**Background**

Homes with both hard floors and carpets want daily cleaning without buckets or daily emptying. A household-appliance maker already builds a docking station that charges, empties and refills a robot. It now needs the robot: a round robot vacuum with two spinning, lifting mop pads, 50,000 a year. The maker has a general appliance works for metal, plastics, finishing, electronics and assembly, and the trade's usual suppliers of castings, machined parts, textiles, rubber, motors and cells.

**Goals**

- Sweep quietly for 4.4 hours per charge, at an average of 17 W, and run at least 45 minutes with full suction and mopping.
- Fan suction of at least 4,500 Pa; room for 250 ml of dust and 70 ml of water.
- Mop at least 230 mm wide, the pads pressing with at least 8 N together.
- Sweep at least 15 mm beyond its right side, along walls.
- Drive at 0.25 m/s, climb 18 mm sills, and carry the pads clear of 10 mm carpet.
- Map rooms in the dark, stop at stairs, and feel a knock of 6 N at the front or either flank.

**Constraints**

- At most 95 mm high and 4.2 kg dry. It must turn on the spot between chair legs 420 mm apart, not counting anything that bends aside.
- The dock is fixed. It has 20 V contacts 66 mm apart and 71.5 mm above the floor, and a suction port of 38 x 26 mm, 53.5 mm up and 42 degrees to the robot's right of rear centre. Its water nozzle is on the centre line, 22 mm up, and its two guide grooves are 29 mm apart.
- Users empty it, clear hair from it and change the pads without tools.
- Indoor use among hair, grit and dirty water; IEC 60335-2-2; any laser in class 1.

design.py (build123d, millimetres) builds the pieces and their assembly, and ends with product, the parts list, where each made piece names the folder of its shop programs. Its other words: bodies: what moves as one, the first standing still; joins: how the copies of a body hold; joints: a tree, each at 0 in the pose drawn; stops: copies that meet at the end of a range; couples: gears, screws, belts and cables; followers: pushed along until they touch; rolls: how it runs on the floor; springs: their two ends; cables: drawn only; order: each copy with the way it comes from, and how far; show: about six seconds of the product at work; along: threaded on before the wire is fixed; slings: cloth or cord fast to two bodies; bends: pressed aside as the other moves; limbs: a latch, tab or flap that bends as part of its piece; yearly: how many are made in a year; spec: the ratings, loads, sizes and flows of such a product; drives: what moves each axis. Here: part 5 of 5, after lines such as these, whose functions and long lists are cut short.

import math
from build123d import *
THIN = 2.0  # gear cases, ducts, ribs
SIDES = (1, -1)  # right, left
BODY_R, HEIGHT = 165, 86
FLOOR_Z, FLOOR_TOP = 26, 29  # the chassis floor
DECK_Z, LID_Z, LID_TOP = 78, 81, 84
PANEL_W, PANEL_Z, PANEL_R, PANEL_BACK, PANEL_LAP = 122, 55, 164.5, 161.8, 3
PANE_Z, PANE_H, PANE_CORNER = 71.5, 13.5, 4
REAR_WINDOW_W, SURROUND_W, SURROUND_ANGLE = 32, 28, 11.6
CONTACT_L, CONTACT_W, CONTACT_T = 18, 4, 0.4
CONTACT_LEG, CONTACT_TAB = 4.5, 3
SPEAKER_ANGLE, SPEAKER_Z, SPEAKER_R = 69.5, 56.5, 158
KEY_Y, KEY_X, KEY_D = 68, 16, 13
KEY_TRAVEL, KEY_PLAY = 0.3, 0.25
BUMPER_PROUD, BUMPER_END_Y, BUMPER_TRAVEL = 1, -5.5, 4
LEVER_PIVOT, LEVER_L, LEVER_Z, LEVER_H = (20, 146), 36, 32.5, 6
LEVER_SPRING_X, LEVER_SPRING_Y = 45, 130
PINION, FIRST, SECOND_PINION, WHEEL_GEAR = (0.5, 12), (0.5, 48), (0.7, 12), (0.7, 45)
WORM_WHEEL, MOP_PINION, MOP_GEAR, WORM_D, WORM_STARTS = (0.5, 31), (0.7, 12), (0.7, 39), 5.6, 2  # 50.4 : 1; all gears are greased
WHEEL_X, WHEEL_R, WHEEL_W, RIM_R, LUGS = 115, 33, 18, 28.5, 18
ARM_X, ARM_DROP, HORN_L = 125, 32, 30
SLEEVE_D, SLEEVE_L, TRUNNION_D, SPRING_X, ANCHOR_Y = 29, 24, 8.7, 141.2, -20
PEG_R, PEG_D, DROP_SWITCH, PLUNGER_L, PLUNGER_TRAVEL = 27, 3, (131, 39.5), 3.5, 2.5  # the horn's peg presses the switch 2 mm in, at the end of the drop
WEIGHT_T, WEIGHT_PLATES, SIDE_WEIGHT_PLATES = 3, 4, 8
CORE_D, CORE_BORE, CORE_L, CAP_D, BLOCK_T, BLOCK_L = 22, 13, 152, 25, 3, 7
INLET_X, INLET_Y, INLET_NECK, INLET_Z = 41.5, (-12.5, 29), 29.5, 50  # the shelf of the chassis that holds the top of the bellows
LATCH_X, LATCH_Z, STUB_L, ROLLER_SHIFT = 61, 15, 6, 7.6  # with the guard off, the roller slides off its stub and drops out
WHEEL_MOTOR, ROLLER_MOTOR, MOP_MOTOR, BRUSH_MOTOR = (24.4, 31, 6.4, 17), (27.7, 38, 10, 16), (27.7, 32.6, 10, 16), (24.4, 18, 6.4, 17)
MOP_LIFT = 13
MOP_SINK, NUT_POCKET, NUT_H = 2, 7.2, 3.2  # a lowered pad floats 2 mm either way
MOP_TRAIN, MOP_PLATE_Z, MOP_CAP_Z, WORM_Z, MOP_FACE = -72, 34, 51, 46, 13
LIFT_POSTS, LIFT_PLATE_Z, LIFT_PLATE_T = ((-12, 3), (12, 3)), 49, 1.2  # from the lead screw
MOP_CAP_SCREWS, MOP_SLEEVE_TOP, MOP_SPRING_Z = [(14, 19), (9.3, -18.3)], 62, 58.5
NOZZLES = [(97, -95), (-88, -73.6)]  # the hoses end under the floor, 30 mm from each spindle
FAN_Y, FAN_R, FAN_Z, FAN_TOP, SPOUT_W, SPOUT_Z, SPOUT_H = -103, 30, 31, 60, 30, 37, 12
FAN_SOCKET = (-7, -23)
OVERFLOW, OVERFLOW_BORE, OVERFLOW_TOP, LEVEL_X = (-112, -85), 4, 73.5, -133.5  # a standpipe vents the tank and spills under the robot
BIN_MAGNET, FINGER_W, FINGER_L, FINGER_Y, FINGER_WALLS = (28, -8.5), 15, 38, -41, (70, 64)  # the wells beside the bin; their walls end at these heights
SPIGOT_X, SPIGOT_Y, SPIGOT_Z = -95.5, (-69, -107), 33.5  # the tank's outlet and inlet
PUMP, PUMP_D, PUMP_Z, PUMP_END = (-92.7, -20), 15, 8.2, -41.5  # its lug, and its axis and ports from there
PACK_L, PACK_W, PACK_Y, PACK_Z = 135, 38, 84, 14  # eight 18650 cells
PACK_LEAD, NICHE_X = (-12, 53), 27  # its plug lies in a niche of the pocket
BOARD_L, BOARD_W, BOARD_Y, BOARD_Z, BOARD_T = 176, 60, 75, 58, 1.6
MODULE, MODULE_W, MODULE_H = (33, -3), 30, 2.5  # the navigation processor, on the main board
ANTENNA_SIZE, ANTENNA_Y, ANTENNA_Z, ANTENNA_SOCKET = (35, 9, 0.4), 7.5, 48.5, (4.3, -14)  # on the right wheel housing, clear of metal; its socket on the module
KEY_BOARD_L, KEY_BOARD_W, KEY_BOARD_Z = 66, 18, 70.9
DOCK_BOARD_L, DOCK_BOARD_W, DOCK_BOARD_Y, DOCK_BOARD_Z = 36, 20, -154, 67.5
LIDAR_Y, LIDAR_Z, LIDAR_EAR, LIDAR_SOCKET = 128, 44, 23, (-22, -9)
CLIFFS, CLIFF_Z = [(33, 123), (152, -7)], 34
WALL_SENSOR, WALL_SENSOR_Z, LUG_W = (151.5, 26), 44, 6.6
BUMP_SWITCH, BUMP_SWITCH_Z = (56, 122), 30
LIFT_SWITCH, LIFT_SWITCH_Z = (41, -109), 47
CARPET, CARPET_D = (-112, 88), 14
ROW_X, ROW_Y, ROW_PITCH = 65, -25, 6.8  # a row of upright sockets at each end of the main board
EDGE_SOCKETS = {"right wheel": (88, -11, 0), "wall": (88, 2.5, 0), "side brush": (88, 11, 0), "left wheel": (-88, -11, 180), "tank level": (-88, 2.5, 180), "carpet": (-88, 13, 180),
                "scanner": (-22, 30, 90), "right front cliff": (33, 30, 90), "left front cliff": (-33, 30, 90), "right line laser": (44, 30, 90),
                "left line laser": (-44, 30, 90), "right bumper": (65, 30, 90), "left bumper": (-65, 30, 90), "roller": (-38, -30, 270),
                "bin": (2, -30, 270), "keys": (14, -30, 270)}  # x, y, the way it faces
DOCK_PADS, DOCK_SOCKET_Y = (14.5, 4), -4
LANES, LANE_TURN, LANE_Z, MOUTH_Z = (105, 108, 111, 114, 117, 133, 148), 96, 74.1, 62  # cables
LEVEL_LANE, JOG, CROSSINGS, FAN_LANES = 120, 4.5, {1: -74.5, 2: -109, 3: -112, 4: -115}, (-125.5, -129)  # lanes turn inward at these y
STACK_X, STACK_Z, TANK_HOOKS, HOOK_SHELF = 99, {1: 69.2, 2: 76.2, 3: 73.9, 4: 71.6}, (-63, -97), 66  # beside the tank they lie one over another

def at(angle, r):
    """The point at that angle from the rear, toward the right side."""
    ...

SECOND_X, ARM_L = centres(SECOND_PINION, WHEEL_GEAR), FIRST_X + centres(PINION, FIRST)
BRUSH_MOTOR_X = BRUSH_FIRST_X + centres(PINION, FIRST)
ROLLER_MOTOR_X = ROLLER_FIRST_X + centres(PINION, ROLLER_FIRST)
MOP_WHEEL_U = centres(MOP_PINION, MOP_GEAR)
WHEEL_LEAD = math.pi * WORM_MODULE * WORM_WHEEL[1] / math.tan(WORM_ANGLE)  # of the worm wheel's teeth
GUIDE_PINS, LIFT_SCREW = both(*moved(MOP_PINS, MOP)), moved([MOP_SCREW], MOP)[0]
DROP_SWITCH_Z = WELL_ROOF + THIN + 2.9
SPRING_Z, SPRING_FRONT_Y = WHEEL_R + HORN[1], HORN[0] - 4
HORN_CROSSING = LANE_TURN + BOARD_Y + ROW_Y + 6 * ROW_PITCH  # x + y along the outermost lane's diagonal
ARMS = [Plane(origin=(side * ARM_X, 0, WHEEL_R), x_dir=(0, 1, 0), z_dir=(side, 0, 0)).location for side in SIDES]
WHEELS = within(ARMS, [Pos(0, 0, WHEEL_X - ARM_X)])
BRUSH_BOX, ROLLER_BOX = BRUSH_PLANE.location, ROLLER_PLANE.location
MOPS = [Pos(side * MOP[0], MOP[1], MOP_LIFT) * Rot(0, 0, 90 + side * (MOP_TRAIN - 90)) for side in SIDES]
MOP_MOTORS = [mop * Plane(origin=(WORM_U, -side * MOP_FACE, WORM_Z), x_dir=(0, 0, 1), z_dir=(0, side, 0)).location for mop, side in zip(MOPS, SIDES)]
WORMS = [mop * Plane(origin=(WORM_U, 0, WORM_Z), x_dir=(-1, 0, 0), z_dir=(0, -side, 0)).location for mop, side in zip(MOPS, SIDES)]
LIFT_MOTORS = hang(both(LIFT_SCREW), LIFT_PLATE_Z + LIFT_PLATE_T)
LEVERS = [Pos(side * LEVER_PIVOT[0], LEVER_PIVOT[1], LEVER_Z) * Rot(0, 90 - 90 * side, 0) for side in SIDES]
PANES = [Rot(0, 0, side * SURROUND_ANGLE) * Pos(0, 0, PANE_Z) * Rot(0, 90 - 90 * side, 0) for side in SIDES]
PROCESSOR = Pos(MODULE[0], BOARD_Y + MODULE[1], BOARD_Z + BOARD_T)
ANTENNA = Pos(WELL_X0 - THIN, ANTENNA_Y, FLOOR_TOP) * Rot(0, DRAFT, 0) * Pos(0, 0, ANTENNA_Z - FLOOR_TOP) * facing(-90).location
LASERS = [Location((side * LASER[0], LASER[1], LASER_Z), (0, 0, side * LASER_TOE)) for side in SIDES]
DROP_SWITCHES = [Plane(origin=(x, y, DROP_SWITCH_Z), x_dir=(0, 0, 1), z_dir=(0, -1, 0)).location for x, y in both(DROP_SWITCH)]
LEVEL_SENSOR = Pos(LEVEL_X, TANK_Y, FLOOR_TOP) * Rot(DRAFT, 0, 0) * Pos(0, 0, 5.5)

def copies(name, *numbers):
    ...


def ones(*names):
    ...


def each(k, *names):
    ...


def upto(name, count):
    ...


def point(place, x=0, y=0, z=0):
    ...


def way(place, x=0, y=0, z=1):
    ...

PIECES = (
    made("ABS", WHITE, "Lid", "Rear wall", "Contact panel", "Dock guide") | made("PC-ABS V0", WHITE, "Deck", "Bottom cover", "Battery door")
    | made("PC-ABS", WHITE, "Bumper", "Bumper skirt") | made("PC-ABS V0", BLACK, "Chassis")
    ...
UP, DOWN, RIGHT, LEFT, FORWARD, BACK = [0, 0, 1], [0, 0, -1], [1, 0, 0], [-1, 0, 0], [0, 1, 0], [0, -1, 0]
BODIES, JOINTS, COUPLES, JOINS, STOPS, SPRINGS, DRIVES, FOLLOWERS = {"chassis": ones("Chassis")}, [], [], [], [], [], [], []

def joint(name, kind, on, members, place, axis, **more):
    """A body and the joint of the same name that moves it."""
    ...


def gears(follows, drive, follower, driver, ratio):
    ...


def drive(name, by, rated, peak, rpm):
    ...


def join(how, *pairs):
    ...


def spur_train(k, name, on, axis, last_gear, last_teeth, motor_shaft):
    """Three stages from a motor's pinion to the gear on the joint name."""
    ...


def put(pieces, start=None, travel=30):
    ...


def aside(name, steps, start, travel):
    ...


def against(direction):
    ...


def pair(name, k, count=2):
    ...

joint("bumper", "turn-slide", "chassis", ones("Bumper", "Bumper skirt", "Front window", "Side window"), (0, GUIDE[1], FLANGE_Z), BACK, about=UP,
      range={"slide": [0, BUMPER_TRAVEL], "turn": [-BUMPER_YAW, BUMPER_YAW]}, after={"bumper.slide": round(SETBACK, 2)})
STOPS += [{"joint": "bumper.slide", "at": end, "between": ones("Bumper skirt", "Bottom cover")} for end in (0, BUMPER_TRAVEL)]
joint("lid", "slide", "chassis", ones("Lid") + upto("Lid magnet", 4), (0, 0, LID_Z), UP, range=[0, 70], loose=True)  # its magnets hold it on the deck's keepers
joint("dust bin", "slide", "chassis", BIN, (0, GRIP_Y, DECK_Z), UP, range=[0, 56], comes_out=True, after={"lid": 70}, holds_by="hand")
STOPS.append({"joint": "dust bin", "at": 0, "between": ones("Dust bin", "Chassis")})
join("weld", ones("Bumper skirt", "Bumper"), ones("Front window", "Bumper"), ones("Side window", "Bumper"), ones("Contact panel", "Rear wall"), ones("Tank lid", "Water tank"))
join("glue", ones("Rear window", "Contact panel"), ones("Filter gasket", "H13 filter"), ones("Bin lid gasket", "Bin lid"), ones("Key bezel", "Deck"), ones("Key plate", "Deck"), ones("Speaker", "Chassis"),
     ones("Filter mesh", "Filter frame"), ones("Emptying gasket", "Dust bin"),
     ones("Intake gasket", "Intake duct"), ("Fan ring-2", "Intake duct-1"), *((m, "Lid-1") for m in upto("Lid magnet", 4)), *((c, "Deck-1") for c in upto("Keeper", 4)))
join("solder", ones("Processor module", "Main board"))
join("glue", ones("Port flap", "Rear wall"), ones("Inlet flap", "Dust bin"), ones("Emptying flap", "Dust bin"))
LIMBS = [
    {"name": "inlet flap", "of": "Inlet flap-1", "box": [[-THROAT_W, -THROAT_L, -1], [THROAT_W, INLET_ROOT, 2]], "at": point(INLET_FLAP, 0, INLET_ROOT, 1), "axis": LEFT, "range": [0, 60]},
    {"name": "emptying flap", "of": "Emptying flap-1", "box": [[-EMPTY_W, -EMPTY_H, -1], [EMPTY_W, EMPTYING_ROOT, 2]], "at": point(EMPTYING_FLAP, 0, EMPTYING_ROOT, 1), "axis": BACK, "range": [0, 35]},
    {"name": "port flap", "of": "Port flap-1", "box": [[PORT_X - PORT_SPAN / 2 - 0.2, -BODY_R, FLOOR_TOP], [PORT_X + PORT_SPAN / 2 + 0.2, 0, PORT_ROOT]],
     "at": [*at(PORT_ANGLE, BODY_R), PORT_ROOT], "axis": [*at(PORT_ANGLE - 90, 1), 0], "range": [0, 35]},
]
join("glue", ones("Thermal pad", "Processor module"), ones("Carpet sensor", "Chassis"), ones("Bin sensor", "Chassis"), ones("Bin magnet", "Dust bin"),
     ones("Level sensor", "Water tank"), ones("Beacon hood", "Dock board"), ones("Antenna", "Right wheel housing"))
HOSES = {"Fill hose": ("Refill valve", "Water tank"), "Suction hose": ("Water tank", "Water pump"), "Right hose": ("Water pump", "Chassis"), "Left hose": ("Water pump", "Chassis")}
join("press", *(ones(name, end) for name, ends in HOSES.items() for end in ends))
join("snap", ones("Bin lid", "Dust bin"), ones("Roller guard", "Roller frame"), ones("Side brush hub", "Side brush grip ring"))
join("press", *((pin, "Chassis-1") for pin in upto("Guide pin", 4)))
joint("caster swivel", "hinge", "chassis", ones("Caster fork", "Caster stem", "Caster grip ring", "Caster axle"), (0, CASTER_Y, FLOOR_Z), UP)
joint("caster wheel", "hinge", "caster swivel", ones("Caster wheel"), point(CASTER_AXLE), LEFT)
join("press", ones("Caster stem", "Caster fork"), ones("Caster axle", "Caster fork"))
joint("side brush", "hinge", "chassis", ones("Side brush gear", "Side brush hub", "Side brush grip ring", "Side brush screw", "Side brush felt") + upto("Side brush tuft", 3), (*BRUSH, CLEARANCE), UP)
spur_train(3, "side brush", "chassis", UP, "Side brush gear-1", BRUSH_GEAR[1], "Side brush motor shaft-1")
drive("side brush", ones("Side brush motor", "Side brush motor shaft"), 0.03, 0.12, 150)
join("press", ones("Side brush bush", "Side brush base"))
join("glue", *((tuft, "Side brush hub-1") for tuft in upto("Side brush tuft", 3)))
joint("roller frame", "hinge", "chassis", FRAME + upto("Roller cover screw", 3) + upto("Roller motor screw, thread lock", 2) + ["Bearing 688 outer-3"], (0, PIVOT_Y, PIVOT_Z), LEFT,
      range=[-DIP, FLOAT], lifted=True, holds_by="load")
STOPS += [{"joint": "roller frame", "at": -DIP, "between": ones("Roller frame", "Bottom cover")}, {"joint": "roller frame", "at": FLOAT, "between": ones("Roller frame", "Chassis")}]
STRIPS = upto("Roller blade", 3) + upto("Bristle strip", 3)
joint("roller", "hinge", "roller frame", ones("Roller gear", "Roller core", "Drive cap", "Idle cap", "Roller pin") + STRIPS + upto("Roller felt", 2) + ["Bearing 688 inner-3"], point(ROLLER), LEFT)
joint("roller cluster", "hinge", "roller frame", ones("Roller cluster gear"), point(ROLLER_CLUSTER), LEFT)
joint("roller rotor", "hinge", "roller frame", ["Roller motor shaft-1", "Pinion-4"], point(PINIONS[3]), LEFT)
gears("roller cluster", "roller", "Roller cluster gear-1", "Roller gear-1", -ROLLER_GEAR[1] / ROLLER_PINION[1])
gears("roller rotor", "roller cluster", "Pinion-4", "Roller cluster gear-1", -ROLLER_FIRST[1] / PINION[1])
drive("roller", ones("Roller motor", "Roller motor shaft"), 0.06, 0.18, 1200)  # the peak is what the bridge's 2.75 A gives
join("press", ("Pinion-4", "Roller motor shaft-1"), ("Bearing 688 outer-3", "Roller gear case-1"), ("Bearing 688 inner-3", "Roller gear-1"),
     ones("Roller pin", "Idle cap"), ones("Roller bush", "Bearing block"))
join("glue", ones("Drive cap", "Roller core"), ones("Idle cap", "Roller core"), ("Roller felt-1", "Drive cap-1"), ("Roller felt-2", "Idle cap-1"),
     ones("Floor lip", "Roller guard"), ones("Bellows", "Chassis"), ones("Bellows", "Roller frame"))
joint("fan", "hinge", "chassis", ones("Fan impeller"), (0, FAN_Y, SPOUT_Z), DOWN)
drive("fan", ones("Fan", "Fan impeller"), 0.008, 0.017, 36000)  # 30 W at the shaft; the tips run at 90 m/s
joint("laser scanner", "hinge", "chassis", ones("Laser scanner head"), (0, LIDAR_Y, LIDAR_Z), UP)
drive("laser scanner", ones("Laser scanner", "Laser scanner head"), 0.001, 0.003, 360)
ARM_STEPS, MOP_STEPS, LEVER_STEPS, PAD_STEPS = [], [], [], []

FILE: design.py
for k, side, hand in ((1, 1, "right"), (2, -1, "left")):
    out, title = [side, 0, 0], hand.capitalize()
    arm, wheel, cover, housing = f"{hand} wheel arm", f"{hand} wheel", f"{title} arm cover-1", f"{title} wheel housing-1"
    joint(arm, "hinge", "chassis", [cover, *each(k, "Arm case", "Wheel motor", "Bearing 688 outer"), *pair("Arm screw", k, 3), *pair("Wheel motor screw, thread lock", k), *pair("Gear pin", k)],
          (side * ARM_X, ARM_L, WHEEL_R), RIGHT, range=[0, ARM_DROP], lifted=True)
    joint(wheel, "hinge", arm, each(k, "Wheel gear", "Bearing 688 inner", "Wheel hub", "Tyre", "Wheel screw"), point(WHEELS[k - 1]), LEFT)
    spur_train(k, wheel, arm, LEFT, f"Wheel gear-{k}", WHEEL_GEAR[1], f"Wheel motor shaft-{k}")
    drive(wheel, each(k, "Wheel motor", "Wheel motor shaft"), 0.2, 0.8, 85)
    STOPS += [{"joint": arm, "at": 0, "between": [f"Arm case-{k}", housing]}, {"joint": arm, "at": ARM_DROP, "between": [cover, housing]}]
    SPRINGS.append({"copy": f"Wheel spring-{k}", "from": ["chassis", [side * SPRING_X, ANCHOR_Y, SPRING_Z]], "to": [arm, [side * SPRING_X, SPRING_FRONT_Y, SPRING_Z]]})
    join("press", each(k, "Bearing 688 outer", "Arm case"), each(k, "Bearing 688 inner", "Wheel gear"))
    join("glue", (f"Drop switch-{k}", housing))
    plunger = f"{hand} drop switch"
    joint(plunger, "slide", "chassis", each(k, "Drop switch plunger"), point(DROP_SWITCHES[k - 1]), BACK, range=[0, PLUNGER_TRAVEL])
    FOLLOWERS.append({"joint": plunger, "between": [f"Drop switch plunger-{k}", cover], "toward": -1})
    STOPS += [{"joint": plunger, "at": end, "between": each(k, "Drop switch plunger", "Drop switch")} for end in (0, PLUNGER_TRAVEL)]
    join("overmould", each(k, "Tyre", "Wheel hub"), each(k, "Mop disc", "Mop stem"))
    ARM_STEPS += aside(arm, [
        put(f"Arm case-{k}"), put(each(k, "Bearing 688 outer", "Bearing 688 inner"), out, 25), put(each(k, "Wheel motor", "Wheel motor shaft"), against(out), 40),
        put(pair("Wheel motor screw, thread lock", k), out, 22), put(f"Pinion-{k}", out, 20), put(pair("Gear pin", k), out, 20), put(f"First gear-{k}", out, 20), put(f"Second gear-{k}", out, 20),
        put(f"Wheel gear-{k}", out, 35), put(cover, out, 20), put(pair("Arm screw", k, 3), against(out), 40),
        *aside(wheel, [put(f"Wheel hub-{k}"), put(f"Tyre-{k}", out, 20)], against(out), 45), put(f"Wheel screw-{k}", against(out), 30)], UP, 90)
    ARM_STEPS += [put(housing, UP, 60), put(copies("Housing screw", k, k + 2), UP, 60), put(each(k, "Drop switch", "Drop switch plunger"), UP, 30), put(f"Wheel spring-{k}", UP, 30)]

    lift, nut, spin, case, cap = f"{hand} mop lift", f"{hand} lift nut", f"{hand} mop", f"{title} mop case-1", f"{title} mop cap-1"
    mop, along = MOPS[k - 1], way(MOP_MOTORS[k - 1])
    joint(lift, "slide", "chassis", [case, cap, *each(k, "Mop motor", "Worm wheel pin", "Thrust pin", "Lip seal"), *pair("Mop bush", k, 4), *pair("Mop cap screw", k), *pair("Mop motor screw, thread lock", k), *pair("Bearing 6800 outer", k)],
          point(mop, z=MOP_PLATE_Z), UP, range=[-MOP_LIFT, 0])  # down to a level floor; over a hollow it sinks 2 mm more
    # Once the pad stands on the floor, the nut runs on to the middle of its slot, and the spring alone presses the pad down.
    joint(nut, "slide", lift, each(k, "Lift nut"), point(LIFT_MOTORS[k - 1]), UP, range=[NUT_H - NUT_POCKET, 0], holds_by=each(k, "Lift nut", "Lead screw"))
    STOPS += [{"joint": nut, "at": end, "between": [f"Lift nut-{k}", case]} for end in (NUT_H - NUT_POCKET, 0)]
    joint(f"{hand} lead screw", "hinge", "chassis", each(k, "Lead screw"), point(LIFT_MOTORS[k - 1]), UP)
    COUPLES.append({"follows": f"{hand} lead screw", "drive": lift, "ratio": -360 / 0.7, "between": each(k, "Lead screw", "Lift nut")})
    DRIVES.append({"joint": lift, "by": each(k, "Lift motor", "Lead screw"), "rated": 25, "peak": 45, "speed": 7})
    SPRINGS.append({"copy": f"Mop spring-{k}", "from": [lift, point(mop, z=MOP_SPRING_Z)], "to": ["chassis", point(mop, z=DECK_Z - MOP_LIFT)]})
    joint(spin, "hinge", lift, each(k, "Mop spindle", "Mop magnet", "Mop stem", "Mop disc", "Hook tape", "Mop backing", "Mop pile") + pair("Bearing 6800 inner", k), point(mop), UP)
    joint(f"{hand} worm wheel", "hinge", lift, each(k, "Worm wheel"), point(mop, MOP_WHEEL_U, 0, WORM_Z), UP)
    joint(f"{spin} rotor", "hinge", lift, each(k, "Mop motor shaft", "Worm"), point(WORMS[k - 1]), along)
    gears(f"{hand} worm wheel", spin, f"Worm wheel-{k}", f"Mop spindle-{k}", -MOP_GEAR[1] / MOP_PINION[1])
    gears(f"{spin} rotor", f"{hand} worm wheel", f"Worm-{k}", f"Worm wheel-{k}", -side * WORM_WHEEL[1] / WORM_STARTS)
    drive(spin, each(k, "Mop motor", "Mop motor shaft"), 0.2, 0.8, 180)  # 0.007 N m x 50.4 x 0.62 (worm) x 0.96 = 0.21 N m
    low, high = 2 * k - 1, 2 * k
    join("press", each(k, "Worm", "Mop motor shaft"), each(k, "Mop magnet", "Mop spindle"), (f"Worm wheel pin-{k}", case), (f"Thrust pin-{k}", case), (f"Lip seal-{k}", case), *((bush, case) for bush in pair("Mop bush", k, 4)), (f"Bearing 6800 outer-{low}", case),
         (f"Bearing 6800 outer-{high}", cap), *((ring, f"Mop spindle-{k}") for ring in pair("Bearing 6800 inner", k)))
    join("magnet", each(k, "Mop stem", "Mop magnet"))
    join("glue", each(k, "Mop backing", "Hook tape"))  # hook and loop, which peels off for washing
    join("glue", each(k, "Hook tape", "Mop disc"), (f"Contact surround-{k}", "Contact panel-1"))
    join("sew", each(k, "Mop pile", "Mop backing"))
    join("solder", (f"Key switch-{k}", "Key board-1"))
    MOP_STEPS += aside(lift, [
        put(case), put(copies("Mop bush", 4 * k - 3, 4 * k - 2), DOWN, 10), put(copies("Mop bush", 4 * k - 1, 4 * k), UP, 10),
        put(each(low, "Bearing 6800 outer", "Bearing 6800 inner"), UP, 35), put(f"Lip seal-{k}", DOWN, 10),
        *aside(f"{spin} motor", [put(each(k, "Mop motor", "Mop motor shaft")), put(f"Worm-{k}", along, 15)], UP, 35), put(pair("Mop motor screw, thread lock", k), along, 40),
        put(each(k, "Worm wheel pin", "Thrust pin"), UP, 30), put(f"Mop spindle-{k}", UP, 45), put(f"Mop magnet-{k}", UP, 35),
        put(f"Worm wheel-{k}", UP, 30) | {"lead": round(WHEEL_LEAD), "at": point(mop, MOP_WHEEL_U, 0, WORM_Z)},  # it turns as it drops, and turns the spindle
        put(each(high, "Bearing 6800 outer", "Bearing 6800 inner"), UP, 15),
        put(cap, UP, 30), put(pair("Mop cap screw", k), UP, 25), put(f"Lift nut-{k}", way(mop, -1, 0, 0), 15)], UP, 65)
    MOP_STEPS += aside(f"{hand} lift motor", [put(f"Lift plate-{k}"), put(each(k, "Lift motor", "Lead screw"), UP, 30), put(pair("Lift motor screw, thread lock", k), DOWN, 30)], UP, 55)
    MOP_STEPS += [put(pair("Lift plate screw", k), UP, 40), put(f"Mop spring-{k}", UP, 20)]
    PAD_STEPS += aside(f"{hand} pad", [
        put(f"Mop stem-{k}"), put(f"Mop disc-{k}", DOWN, 15), put(f"Hook tape-{k}", DOWN, 15),
        *aside(f"{hand} cloth", [put(f"Mop backing-{k}"), put(f"Mop pile-{k}", DOWN, 10)], DOWN, 15)], DOWN, 45)

    lever = f"{hand} bumper lever"
    joint(lever, "hinge", "chassis", each(k, "Bumper lever"), point(LEVERS[k - 1]), [0, 0, -side], range=[0, 7])
    FOLLOWERS.append({"joint": lever, "between": [f"Bumper lever-{k}", "Bumper-1"], "toward": -1})
    SPRINGS.append({"copy": f"Lever spring-{k}", "from": ["chassis", [side * LEVER_SPRING_X, LEVER_SPRING_Y, LEVER_Z]], "to": [lever, [side * LEVER_SPRING_X, LEVER_PIVOT[1] - 1, LEVER_Z]]})
    LEVER_STEPS += aside(lever, [put(f"Bumper lever-{k}"), put(f"Lever spring-{k}", BACK, 10)], UP, 60) + [put(f"Lever washer-{k}", UP, 50), put(f"Lever screw-{k}", UP, 50)]
    key = ("home key", "power key")[k - 1]
    joint(key, "slide", "chassis", each(k, "Key", "Key switch plunger"), (side * KEY_X, KEY_Y, LID_Z), DOWN, range=[-KEY_PLAY, KEY_TRAVEL], holds_by=each(k, "Key switch plunger", "Key switch"))
    STOPS += [{"joint": key, "at": -KEY_PLAY, "between": [f"Key-{k}", "Deck-1"]}, {"joint": key, "at": KEY_TRAVEL, "between": each(k, "Key switch plunger", "Key switch")}]

ORDER = [
    put("Chassis-1"), put(upto("Guide pin", 4), UP, 55), put("Bin sensor-1", DOWN, 45),
    *aside("caster", [put("Caster fork-1"), put("Caster stem-1", DOWN, 35), put("Caster wheel-1", DOWN, 25), put("Caster axle-1", RIGHT, 30), put("Caster grip ring-1", UP, 5)], DOWN, 45),
    *(put(plate, UP, 30) for plate in upto("Counterweight", WEIGHT_PLATES)), put(upto("Counterweight screw", 2), UP, 40),
    *(put(plate, UP, 55) for plate in upto("Side counterweight", SIDE_WEIGHT_PLATES)), put(upto("Side counterweight screw", 2), UP, 60),
    put("Refill valve-1", DOWN, 30), put("Dock guide-1", DOWN, 20), put(upto("Dock guide screw", 2), DOWN, 25), put("Carpet sensor-1", DOWN, 20),
    put(upto("Cliff sensor", 2) + upto("Side cliff sensor", 2), UP, 65), put(upto("Optical switch", 4), UP, 55), put("Wall sensor-1", UP, 40), put(upto("Sensor screw", 9), UP, 60), *LEVER_STEPS, *ARM_STEPS,
    *aside("side brush drive", [
        put("Side brush case-1"), put(ones("Side brush motor", "Side brush motor shaft"), UP, 15), put(upto("Side brush motor screw, thread lock", 2), DOWN, 22), put("Pinion-3", DOWN, 20),
        put(pair("Gear pin", 3), DOWN, 20), put("First gear-3", DOWN, 20), put("Second gear-3", DOWN, 20), put("Side brush gear-1", DOWN, 15),
        *aside("side brush base", [put("Side brush base-1"), put("Side brush bush-1", DOWN, 12)], DOWN, 30), put(upto("Side brush base screw", 2), UP, 25)], UP, 75), put(upto("Side brush case screw", 2), UP, 45),
    put("Water pump-1", UP, 55), put("Pump screw-1", UP, 55),
    *aside("tank", [put("Water tank-1"), put("Tank lid-1", UP, 10), put("Level sensor-1", FORWARD, 10)], UP, 55), put(upto("Tank screw", 2), UP, 60),
    *(put(f"{name}-1", UP, 55) for name in HOSES),
    put("Fan ring-1", UP, 55), put(ones("Fan", "Fan impeller"), UP, 55), put("Exhaust duct-1", UP, 55), put(copies("Duct screw", 1, 2), UP, 60),
    *aside("intake", [put("Intake duct-1"), put("Intake gasket-1", FORWARD, 10), put("Fan ring-2", DOWN, 35)], UP, 50),
    put("Emptying duct-1", UP, 55), put(copies("Duct screw", 3, 4), UP, 60),
    *MOP_STEPS, put("Speaker-1", UP, 40),
    put(ones("Laser scanner", "Laser scanner head"), UP, 40), put(upto("Line laser", 2), UP, 35), put(upto("Laser screw", 4), UP, 45),
    *aside("main board", [put("Main board-1"), put("Processor module-1", UP, 10), put("Thermal pad-1", UP, 10), put("Heat sink-1", UP, 10), put(upto("Heat sink screw, thread lock", 2), DOWN, 10)], UP, 25),
    put(upto("Main board screw", 4), UP, 30), put("Antenna-1", LEFT, 10),
    *aside("bumper", [put("Bumper-1"), put("Front window-1", FORWARD, 45), put("Side window-1", RIGHT, 20), put("Bumper skirt-1", DOWN, 15)], FORWARD, 175),
    *aside("roller module", [
        put("Roller frame-1"),
        *aside("roller drive", [
            put("Roller gear case-1"), put(each(3, "Bearing 688 outer", "Bearing 688 inner"), LEFT, 20), put(ones("Roller motor", "Roller motor shaft"), RIGHT, 15),
            put(upto("Roller motor screw, thread lock", 2), LEFT, 20), put("Pinion-4", LEFT, 15), put("Roller gear pin-1", LEFT, 15), put("Roller cluster gear-1", LEFT, 15), put("Roller gear-1", LEFT, 30)], LEFT, 60),
        put("Roller gear cover-1", LEFT, 10), put(upto("Roller cover screw", 3), LEFT, 15)], DOWN, 80),
    put("Bottom cover-1", DOWN, 30), put(upto("Cover screw", 6), DOWN, 30), put("Bellows-1", UP, 40),  # the roller motor is plugged in from above
    *aside("rear wall", [
        put("Rear wall-1"),
        *aside("contact panel", [
            put("Contact panel-1"), put("Rear window-1", FORWARD, 15), put(upto("Contact surround", 2), FORWARD, 15),
            *(put(f"Charge contact-{k}", [*at(side * SURROUND_ANGLE, 1), 0], 12) for k, side in enumerate(SIDES, 1)),
            *aside("dock board", [put("Dock board-1"), put("Beacon hood-1", BACK, 10)], FORWARD, 15), put(upto("Dock board screw", 2), FORWARD, 15)], FORWARD, 20),
        put("Port flap-1", FORWARD, 15)], UP, 70),
    *aside("deck", [
        put("Deck-1"), put(upto("Keeper", 4), UP, 10), put("Key bezel-1", UP, 10), put("Key plate-1", UP, 10), put(upto("Key", 2), DOWN, 15),
        *aside("key board", [put("Key board-1"), *(put(each(k, "Key switch", "Key switch plunger"), UP, 10) for k in (1, 2))], DOWN, 15), put(upto("Key board screw", 2), DOWN, 15)], UP, 25),
    put(upto("Deck screw", 8), UP, 30),
    put("Battery pack-1", DOWN, 55), put("Battery door-1", DOWN, 25), put(upto("Door screw", 2), DOWN, 30),
    {"group": "roller", "steps": [
        put("Roller core-1"), put(STRIPS, RIGHT, CORE_L + 5),
        put("Drive cap-1", LEFT, 12), put("Idle cap-1", RIGHT, 12), put("Roller pin-1", RIGHT, 15), put("Roller felt-1", LEFT, 10), put("Roller felt-2", RIGHT, 15),
        *aside("bearing block", [put("Bearing block-1"), put("Roller bush-1", LEFT, 10)], RIGHT, 12)]},
    {"put": ["@roller"], "path": [[ROLLER_SHIFT, 0, 0], [0, 0, -45]]},
    *aside("guard", [put("Roller guard-1"), {"put": ["Floor lip-1"], "path": [[0, 6, 0], [0, 0, -12]]}], DOWN, 20),
    put("Side brush felt-1", DOWN, 15), put("Side brush grip ring-1", DOWN, 15), put("Side brush screw-1", DOWN, 15),
    *aside("side brush", [put("Side brush hub-1"), put(upto("Side brush tuft", 3), DOWN, 10)], DOWN, 15), *PAD_STEPS,
    *aside("dust bin", [
        put("Dust bin-1"), put("Bin magnet-1", DOWN, 30), put("Inlet flap-1", UP, 25), put("Emptying flap-1", RIGHT, 10), put("Emptying gasket-1", RIGHT, 10),
        *aside("filter", [put("H13 filter-1"), put("Filter gasket-1", BACK, 10)], UP, 50), put("Foam filter-1", UP, 50),
        *aside("mesh", [put("Filter frame-1"), put("Filter mesh-1", FORWARD, 10)], UP, 50),
        *aside("bin lid", [put("Bin lid-1"), put("Bin lid gasket-1", DOWN, 15)], UP, 15)], UP, 58),
    *aside("lid", [put("Lid-1"), put(upto("Lid magnet", 4), DOWN, 10)], UP, 15),
]

# ---- cables
RED, DARK, PALE = "#c0281e plastic", "black plastic", "#e8e4d0 plastic"
POWER, MOTOR, DRIVE = (6.5, 1.6, (RED, RED, DARK, DARK, PALE)), (7, 1.1, (RED, DARK)), (7, 1.1, (RED, DARK, PALE))
PAIR, SENSOR, COAX = (5.6, 0.8, (RED, DARK)), (5.6, 0.8, (RED, DARK, PALE)), (5, 1.13, (DARK,))
PIN_PITCH = 2  # JST PH
CABLES = []


def swung(vector, before, after):
    """The vector, turned as a lead turns from one heading to another."""
    axis = before.cross(after)
    return vector.rotate(Axis((0, 0, 0), axis), before.get_angle(after)) if axis.length > 1e-6 else vector


def lead(kind, *corners, to=None, pin=0):
    """Wires in a round bundle, in straight runs on the chassis with round bends; to = (body, point, direction) adds a free span to a part that moves.

    On an upright socket each wire rises from its own pin, and the wires of a pair part again at their terminals.
    """
    r, d, finishes = kind
    corners = [Vector(c) for c in corners]
    corners[1:-1] = [b for a, b, c in zip(corners, corners[1:], corners[2:]) if (b - a).get_angle(c - b) > 0.1]
    ways = [(b - a).normalized() for a, b in zip(corners, corners[1:])]
    marks = [("chassis", corners[0], ways[0])]
    for corner, before, after in zip(corners[1:], ways, ways[1:]):
        half = math.radians(before.get_angle(after)) / 2
        reach, middle = r * math.tan(half), corner + (after - before).normalized() * (r / math.cos(half) - r)
        marks += [("chassis", *mark) for mark in ((corner - before * reach, before), (middle, (before + after).normalized()), (corner + after * reach, after))]
    marks.append(("chassis", corners[-1], ways[-1]))
    marks += [(to[0], Vector(to[1]), Vector(to[2]))] if to else []
    spread = (d + 0.05) / 2 / math.sin(math.pi / len(finishes)) if finishes[1:] else 0
    upright, outward = ways[0].Z > 0.9, Vector(math.copysign(1, corners[0].X), 0, 0)
    level = Vector(UP).cross(outward if upright else ways[0]).normalized()
    for k, finish in enumerate(finishes):
        offset, last, through = level.rotate(Axis((0, 0, 0), ways[0]), 360 * (1 - k) / len(finishes)) * spread, ways[0], []
        for body, place, heading in marks:
            offset, last = swung(offset, last, heading), heading
            through.append([body, place + offset, heading])
        if len(finishes) == 2:
            through[-1][1] += offset * (PIN_PITCH / 2 / spread - 1)
        if upright:
            through[:3] = [["chassis", corners[0] + outward * PIN_PITCH * (pin + k - (len(finishes) - 1) / 2), ways[0]]]
            through[1][1] += outward * PIN_PITCH
        CABLES.append({"d": d, "finish": finish, "through": [[body, [round(v, 2) for v in place], [round(v, 3) for v in heading]] for body, place, heading in through]})


def hand_side(side, *corners):
    return [(side * x, y, z) for x, y, z in corners]


def from_edge(name):
    """The mouth of a socket on the main board's edge."""
    x, y, _ = EDGE_SOCKETS[name]
    return x, BOARD_Y + y, MOUTH_Z


def lane(k, shift=0):
    """From upright socket k of the right row, up under the deck and out to its lane over the wheel."""
    y, x = BOARD_Y + ROW_Y + k * ROW_PITCH + 1.5 * shift, LANES[k] + shift
    return [(ROW_X, y, MOUTH_Z + 4.5), (ROW_X, y, LANE_Z), (LANE_TURN, y, LANE_Z), (x, y - x + LANE_TURN, LANE_Z)]


def rear_lane(side, k):
    """On behind the wall of the finger well, side by side on the right and one over another on the left, and inward over the mop drive."""
    x, y, z = (LANES[k] - JOG if side > 0 else STACK_X), CROSSINGS[k], (LANE_Z if side > 0 else STACK_Z[k])
    return [*lane(k), (LANES[k], -8, LANE_Z), (x, -38, z), (x, y, z), (84, y, LANE_Z)]


def fan_lane(side, k, end):
    """Round the corner of the intake duct, and through its saddle."""
    y = FAN_LANES[k - 3]
    return [*rear_lane(side, k), (38 + k * 1.5, CROSSINGS[k], LANE_Z), (29 + k / 2, y, LANE_Z), (end, y, LANE_Z)]


def down_to(x, y, z, height=LANE_Z):
    return [(x, y, height), (x, y, z)]


for k, side, hand in ((0, 1, "right"), (1, -1, "left")):
    x, y, z = from_edge(f"{hand} wheel")
    lead(DRIVE, (x, y, z), (x + side * 7.2, y, z), (x + side * 7.2, y - 0.5, z - 7.5),
         to=(f"{hand} wheel arm", point(ARMS[k], ARM_L + WHEEL_MOTOR[0] / 2 - 4, side * 6.5, -WHEEL_MOTOR[1] - 4.3), DOWN))
    lead(DRIVE, *hand_side(side, *rear_lane(side, 1), (LIFT_SCREW[0] + 5.5, LIFT_SCREW[1] - 8, LIFT_PLATE_Z + 23.5)))
    lead(SENSOR, *hand_side(side, *rear_lane(side, 2), (58, CROSSINGS[2], LANE_Z), *down_to(LIFT_SWITCH[0] + 3.5, -104, LIFT_SWITCH_Z + 5)))
    lead(MOTOR, *hand_side(side, *fan_lane(side, 4, 16), (4, FAN_LANES[1] - 0.5, 64), (4, -144, 61), (12, -144, 61)),
         to=(f"{hand} mop lift", point(MOP_MOTORS[k], MOP_MOTOR[0] / 3, 0, -MOP_MOTOR[1] - 3.5), way(MOP_MOTORS[k])))
    for finish, shift, tag in ((RED, 0.5, 5), (DARK, -0.5, 0)):
        lead((*PAIR[:2], (finish,)), *hand_side(side, *lane(5, shift), *down_to(DROP_SWITCH[0] + tag, DROP_SWITCH[1] - 8.5, DROP_SWITCH_Z + 0.6)), pin=-shift)
    lead(SENSOR, *hand_side(side, *lane(6), *down_to(CLIFFS[1][0], CLIFFS[1][1] + 14, CLIFF_Z + THIN)))
    lead(SENSOR, from_edge(f"{hand} front cliff"), *hand_side(side, *down_to(CLIFFS[0][0], CLIFFS[0][1] + 8, CLIFF_Z + THIN, MOUTH_Z)))
    x, y, z = from_edge(f"{hand} bumper")
    lead(SENSOR, (x, y, z), (x, y + 9, z), *hand_side(side, *down_to(BUMP_SWITCH[0] + 4, BUMP_SWITCH[1] + 6, BUMP_SWITCH_Z + 5, MOUTH_Z)))
    x, y, z = from_edge(f"{hand} line laser")
    lead(SENSOR, (x, y, z), (x, y + 5, z), (x, y + 13, z - 4), point(LASERS[k], 0, 4, 8))
    tab_x, tab_y, _ = point(PANES[0], 1.5 - CONTACT_L / 2, CONTACT_LEG + 0.1 - PANEL_R)
    pad = (DOCK_PADS[0], DOCK_BOARD_Y + BOARD_T, DOCK_BOARD_Z + DOCK_PADS[1])
    lead((4.2, 1.2, (RED if side > 0 else DARK,)), *hand_side(side, (tab_x, tab_y, PANE_Z), (tab_x - 0.5, -147, PANE_Z), (pad[0], -147, pad[2]), pad))
x, high, low = -PACK_LEAD[0], PACK_Z + 32, PACK_Z + 8  # this loop lets the pack come out before it is unplugged
lead(POWER, (x, PACK_Y - PACK_W / 2, high), (x, PACK_LEAD[1], high), (x, PACK_LEAD[1], low), (*PACK_LEAD, low), (*PACK_LEAD, BOARD_Z - 9))
lead(DRIVE, *hand_side(-1, *fan_lane(-1, 3, 17)), *down_to(FAN_SOCKET[0], FAN_Y + FAN_SOCKET[1], FAN_TOP))
lead(DRIVE, *fan_lane(1, 3, 0), (0, -141, DOCK_BOARD_Z + DOCK_SOCKET_Y), (0, DOCK_BOARD_Y + BOARD_T + 6, DOCK_BOARD_Z + DOCK_SOCKET_Y))
lead(PAIR, *hand_side(-1, *lane(0), (LANES[0], -5, LANE_Z), *down_to(97, -13, 52)), *down_to(PUMP[0], PUMP[1] - 7, FLOOR_TOP + PUMP_Z + PUMP_D / 2, 52))
lead(PAIR, *lane(0), (LANES[0], -8, LANE_Z), (LANES[0], -39, 61), (*at(SPEAKER_ANGLE, 135), 60), (*at(SPEAKER_ANGLE, SPEAKER_R - 5), 60))
x, y, z = from_edge("roller")
# This loop lets the roller module hang clear of the chassis.
lead((5, *MOTOR[1:]), (x, y, z), (x, y - 9, z), (x + 26, y - 9, z), (x + 26, y - 9, z + 10.5), (x + 4, y - 6, z + 10.5),
     to=("roller frame", point(ROLLER_BOX, ROLLER_MOTOR_X + ROLLER_MOTOR[0] / 3, 1.4, -ROLLER_MOTOR[1] - 2.2), way(ROLLER_BOX, 0, -1, 0)))
x, y, z = from_edge("side brush")
terminal = point(BRUSH_BOX, BRUSH_MOTOR_X - BRUSH_MOTOR[0] / 3 - 1.7, 0, -BRUSH_MOTOR[1] - 2)
lead(PAIR, (x, y, z), (x + 14, y, z), (x + 14, y + 11, terminal[2]), terminal)
x, y, z = from_edge("wall")
under = LANE_Z - 2.2
lead(SENSOR, (x, y, z), (x + 20, y, z), (130, HORN_CROSSING - 130, under), *down_to(WALL_SENSOR[0], WALL_SENSOR[1] + 9, WALL_SENSOR_Z + 13, under))
x, y, z = from_edge("tank level")
socket = point(LEVEL_SENSOR, 0, 5.6, 37)
lead(SENSOR, (x, y, z), (x - 11, y, z), *hand_side(-1, (LEVEL_LANE, 56, LANE_Z), (LEVEL_LANE, -12, LANE_Z)), (LEVEL_X, -28, socket[2]), socket)
x, y, z = from_edge("bin")
lead(SENSOR, (x, y, z), (x, y - 13, z), (47, y - 13, z), (47, BIN_MAGNET[1], INLET_Z - 1.5), (BIN_MAGNET[0] + 6, BIN_MAGNET[1], INLET_Z - 1.5))
lead(SENSOR, from_edge("carpet"), *down_to(*CARPET, FLOOR_Z, MOUTH_Z))
lead(SENSOR, from_edge("scanner"), *down_to(LIDAR_SOCKET[0], LIDAR_Y + LIDAR_SOCKET[1], LIDAR_Z + 6, MOUTH_Z))
x, y, z = from_edge("keys")
key_z = KEY_BOARD_Z + BOARD_T + 1.8
# This loop lets the deck stand beside the robot while its lead is plugged.
lead(SENSOR, (x, y, z), (x, y - 7, z), (76, y - 7, z), (76, y - 7, key_z), (0, y - 7, key_z), (0, KEY_Y - KEY_BOARD_W / 2, key_z))
x, y, z = point(PROCESSOR, ANTENNA_SOCKET[0], -MODULE_W / 2, 1.6)
lead(COAX, (x, y, z), (x, y - 15, z), (x + 13, y - 22, z - 4), (90, ANTENNA_Y, ANTENNA_Z + 4), point(ANTENNA, z=ANTENNA_SIZE[2] + 1.4))

WORK = lambda turns: {"right mop": 360 * turns, "left mop": -360 * turns, "side brush": 360 * turns, "roller": 720 * turns, "fan": 1440 * turns, "laser scanner": 720 * turns}
LIFTS = lambda z: {"right mop lift": z, "left mop lift": z}
product = {
    "name": "Robot vacuum with spinning mop pads",
    "yearly": 50000,
    "pieces": PIECES,
    "bodies": BODIES,
    "joins": JOINS,
    "joints": JOINTS,
    "stops": STOPS,
    "couples": COUPLES,
    "followers": FOLLOWERS,
    "springs": SPRINGS,
    "drives": DRIVES,
    "limbs": LIMBS,
    "bends": [ones("Bellows", "Dust bin")],
    "slings": [["Bellows-1", "chassis", "roller frame"]],
    "rolls": {"along": FORWARD, "wheels": [["right wheel", "Tyre-1"], ["left wheel", "Tyre-2"], ["caster wheel", "Caster wheel-1"]]},
    # Supply: the pack gives 14.4 V, 10 A steadily and 20 A at the peak, through its protection board, the 15 A fuse F1 and the main switch Q1.
    #   Full cleaning takes 6.2 A, and all bridges at their limits 16.4 A. The power key or the dock closes Q1, and the controller holds it until
    #   the key is held or the pack is low. U2 makes 5 V, 2 A for processor, lasers and amplifier, and U3 3.3 V, 0.5 A for controller and sensors.
    # Charging: the dock gives 20 V through the contacts and the dock board to the charger U10, on the pack's side of Q1: 1.3 A, then 16.8 V,
    #   with its own timer and the pack's thermistor. It tells the processor that the robot is docked, and that it charges.
    # Wheel motors, limited to 1.5 A, with encoders: bridges U5 and U6, a 6-core cable each. Lift motors, 0.6 A, with encoders: bridges U7 and U8, 6 cores each.
    # Mop motors and roller motor, 2.75 A, and side brush motor, 0.4 A: bridges U11 to U14, 2 cores each; their shunts show a jam. Pump, 0.3 A: switch Q6, 2 cores.
    # Fan, 2.8 A: its own driver, 4 cores (supply, speed order, speed signal). Speaker: amplifier U9, 2 cores. Antenna: the processor's Wi-Fi, a coaxial lead.
    # Scanner and line lasers: the processor's serial ports, 4 cores each. Cliff, wall, carpet, bumper, lift, bin and level sensors: 3 cores each.
    #   The fan runs only with the bin in, and the dock stops filling when the level sensor is wet.
    # There is no stop button: either key (5 cores) or a drop switch (2 cores) makes the controller cut all drives.
    "cables": CABLES,
    "order": ORDER,
    "show": [
        {"move": LIFTS(-MOP_LIFT), "seconds": 1},
        {"move": {"roll": 300, **WORK(3)}, "seconds": 2.5, "steady": True},
        {"move": {"bumper.slide": BUMPER_TRAVEL}, "seconds": 0.3},
        {"move": {"bumper.slide": 0, "roll": 150, **WORK(4)}, "seconds": 1.2, "steady": True},
        {"move": LIFTS(0), "seconds": 1},
    ],
    "spec": {"size": [2 * BODY_R, None, HEIGHT], "grams": 3700, "volts": 14.4, "watts": 17, "run_hours": 4.4,
             "flows": [{"of": "water", "in": [SPIGOT_X - 1, SPIGOT_Y[0], SPIGOT_Z], "out": [x, y, FLOOR_TOP]} for x, y in NOZZLES]},
}
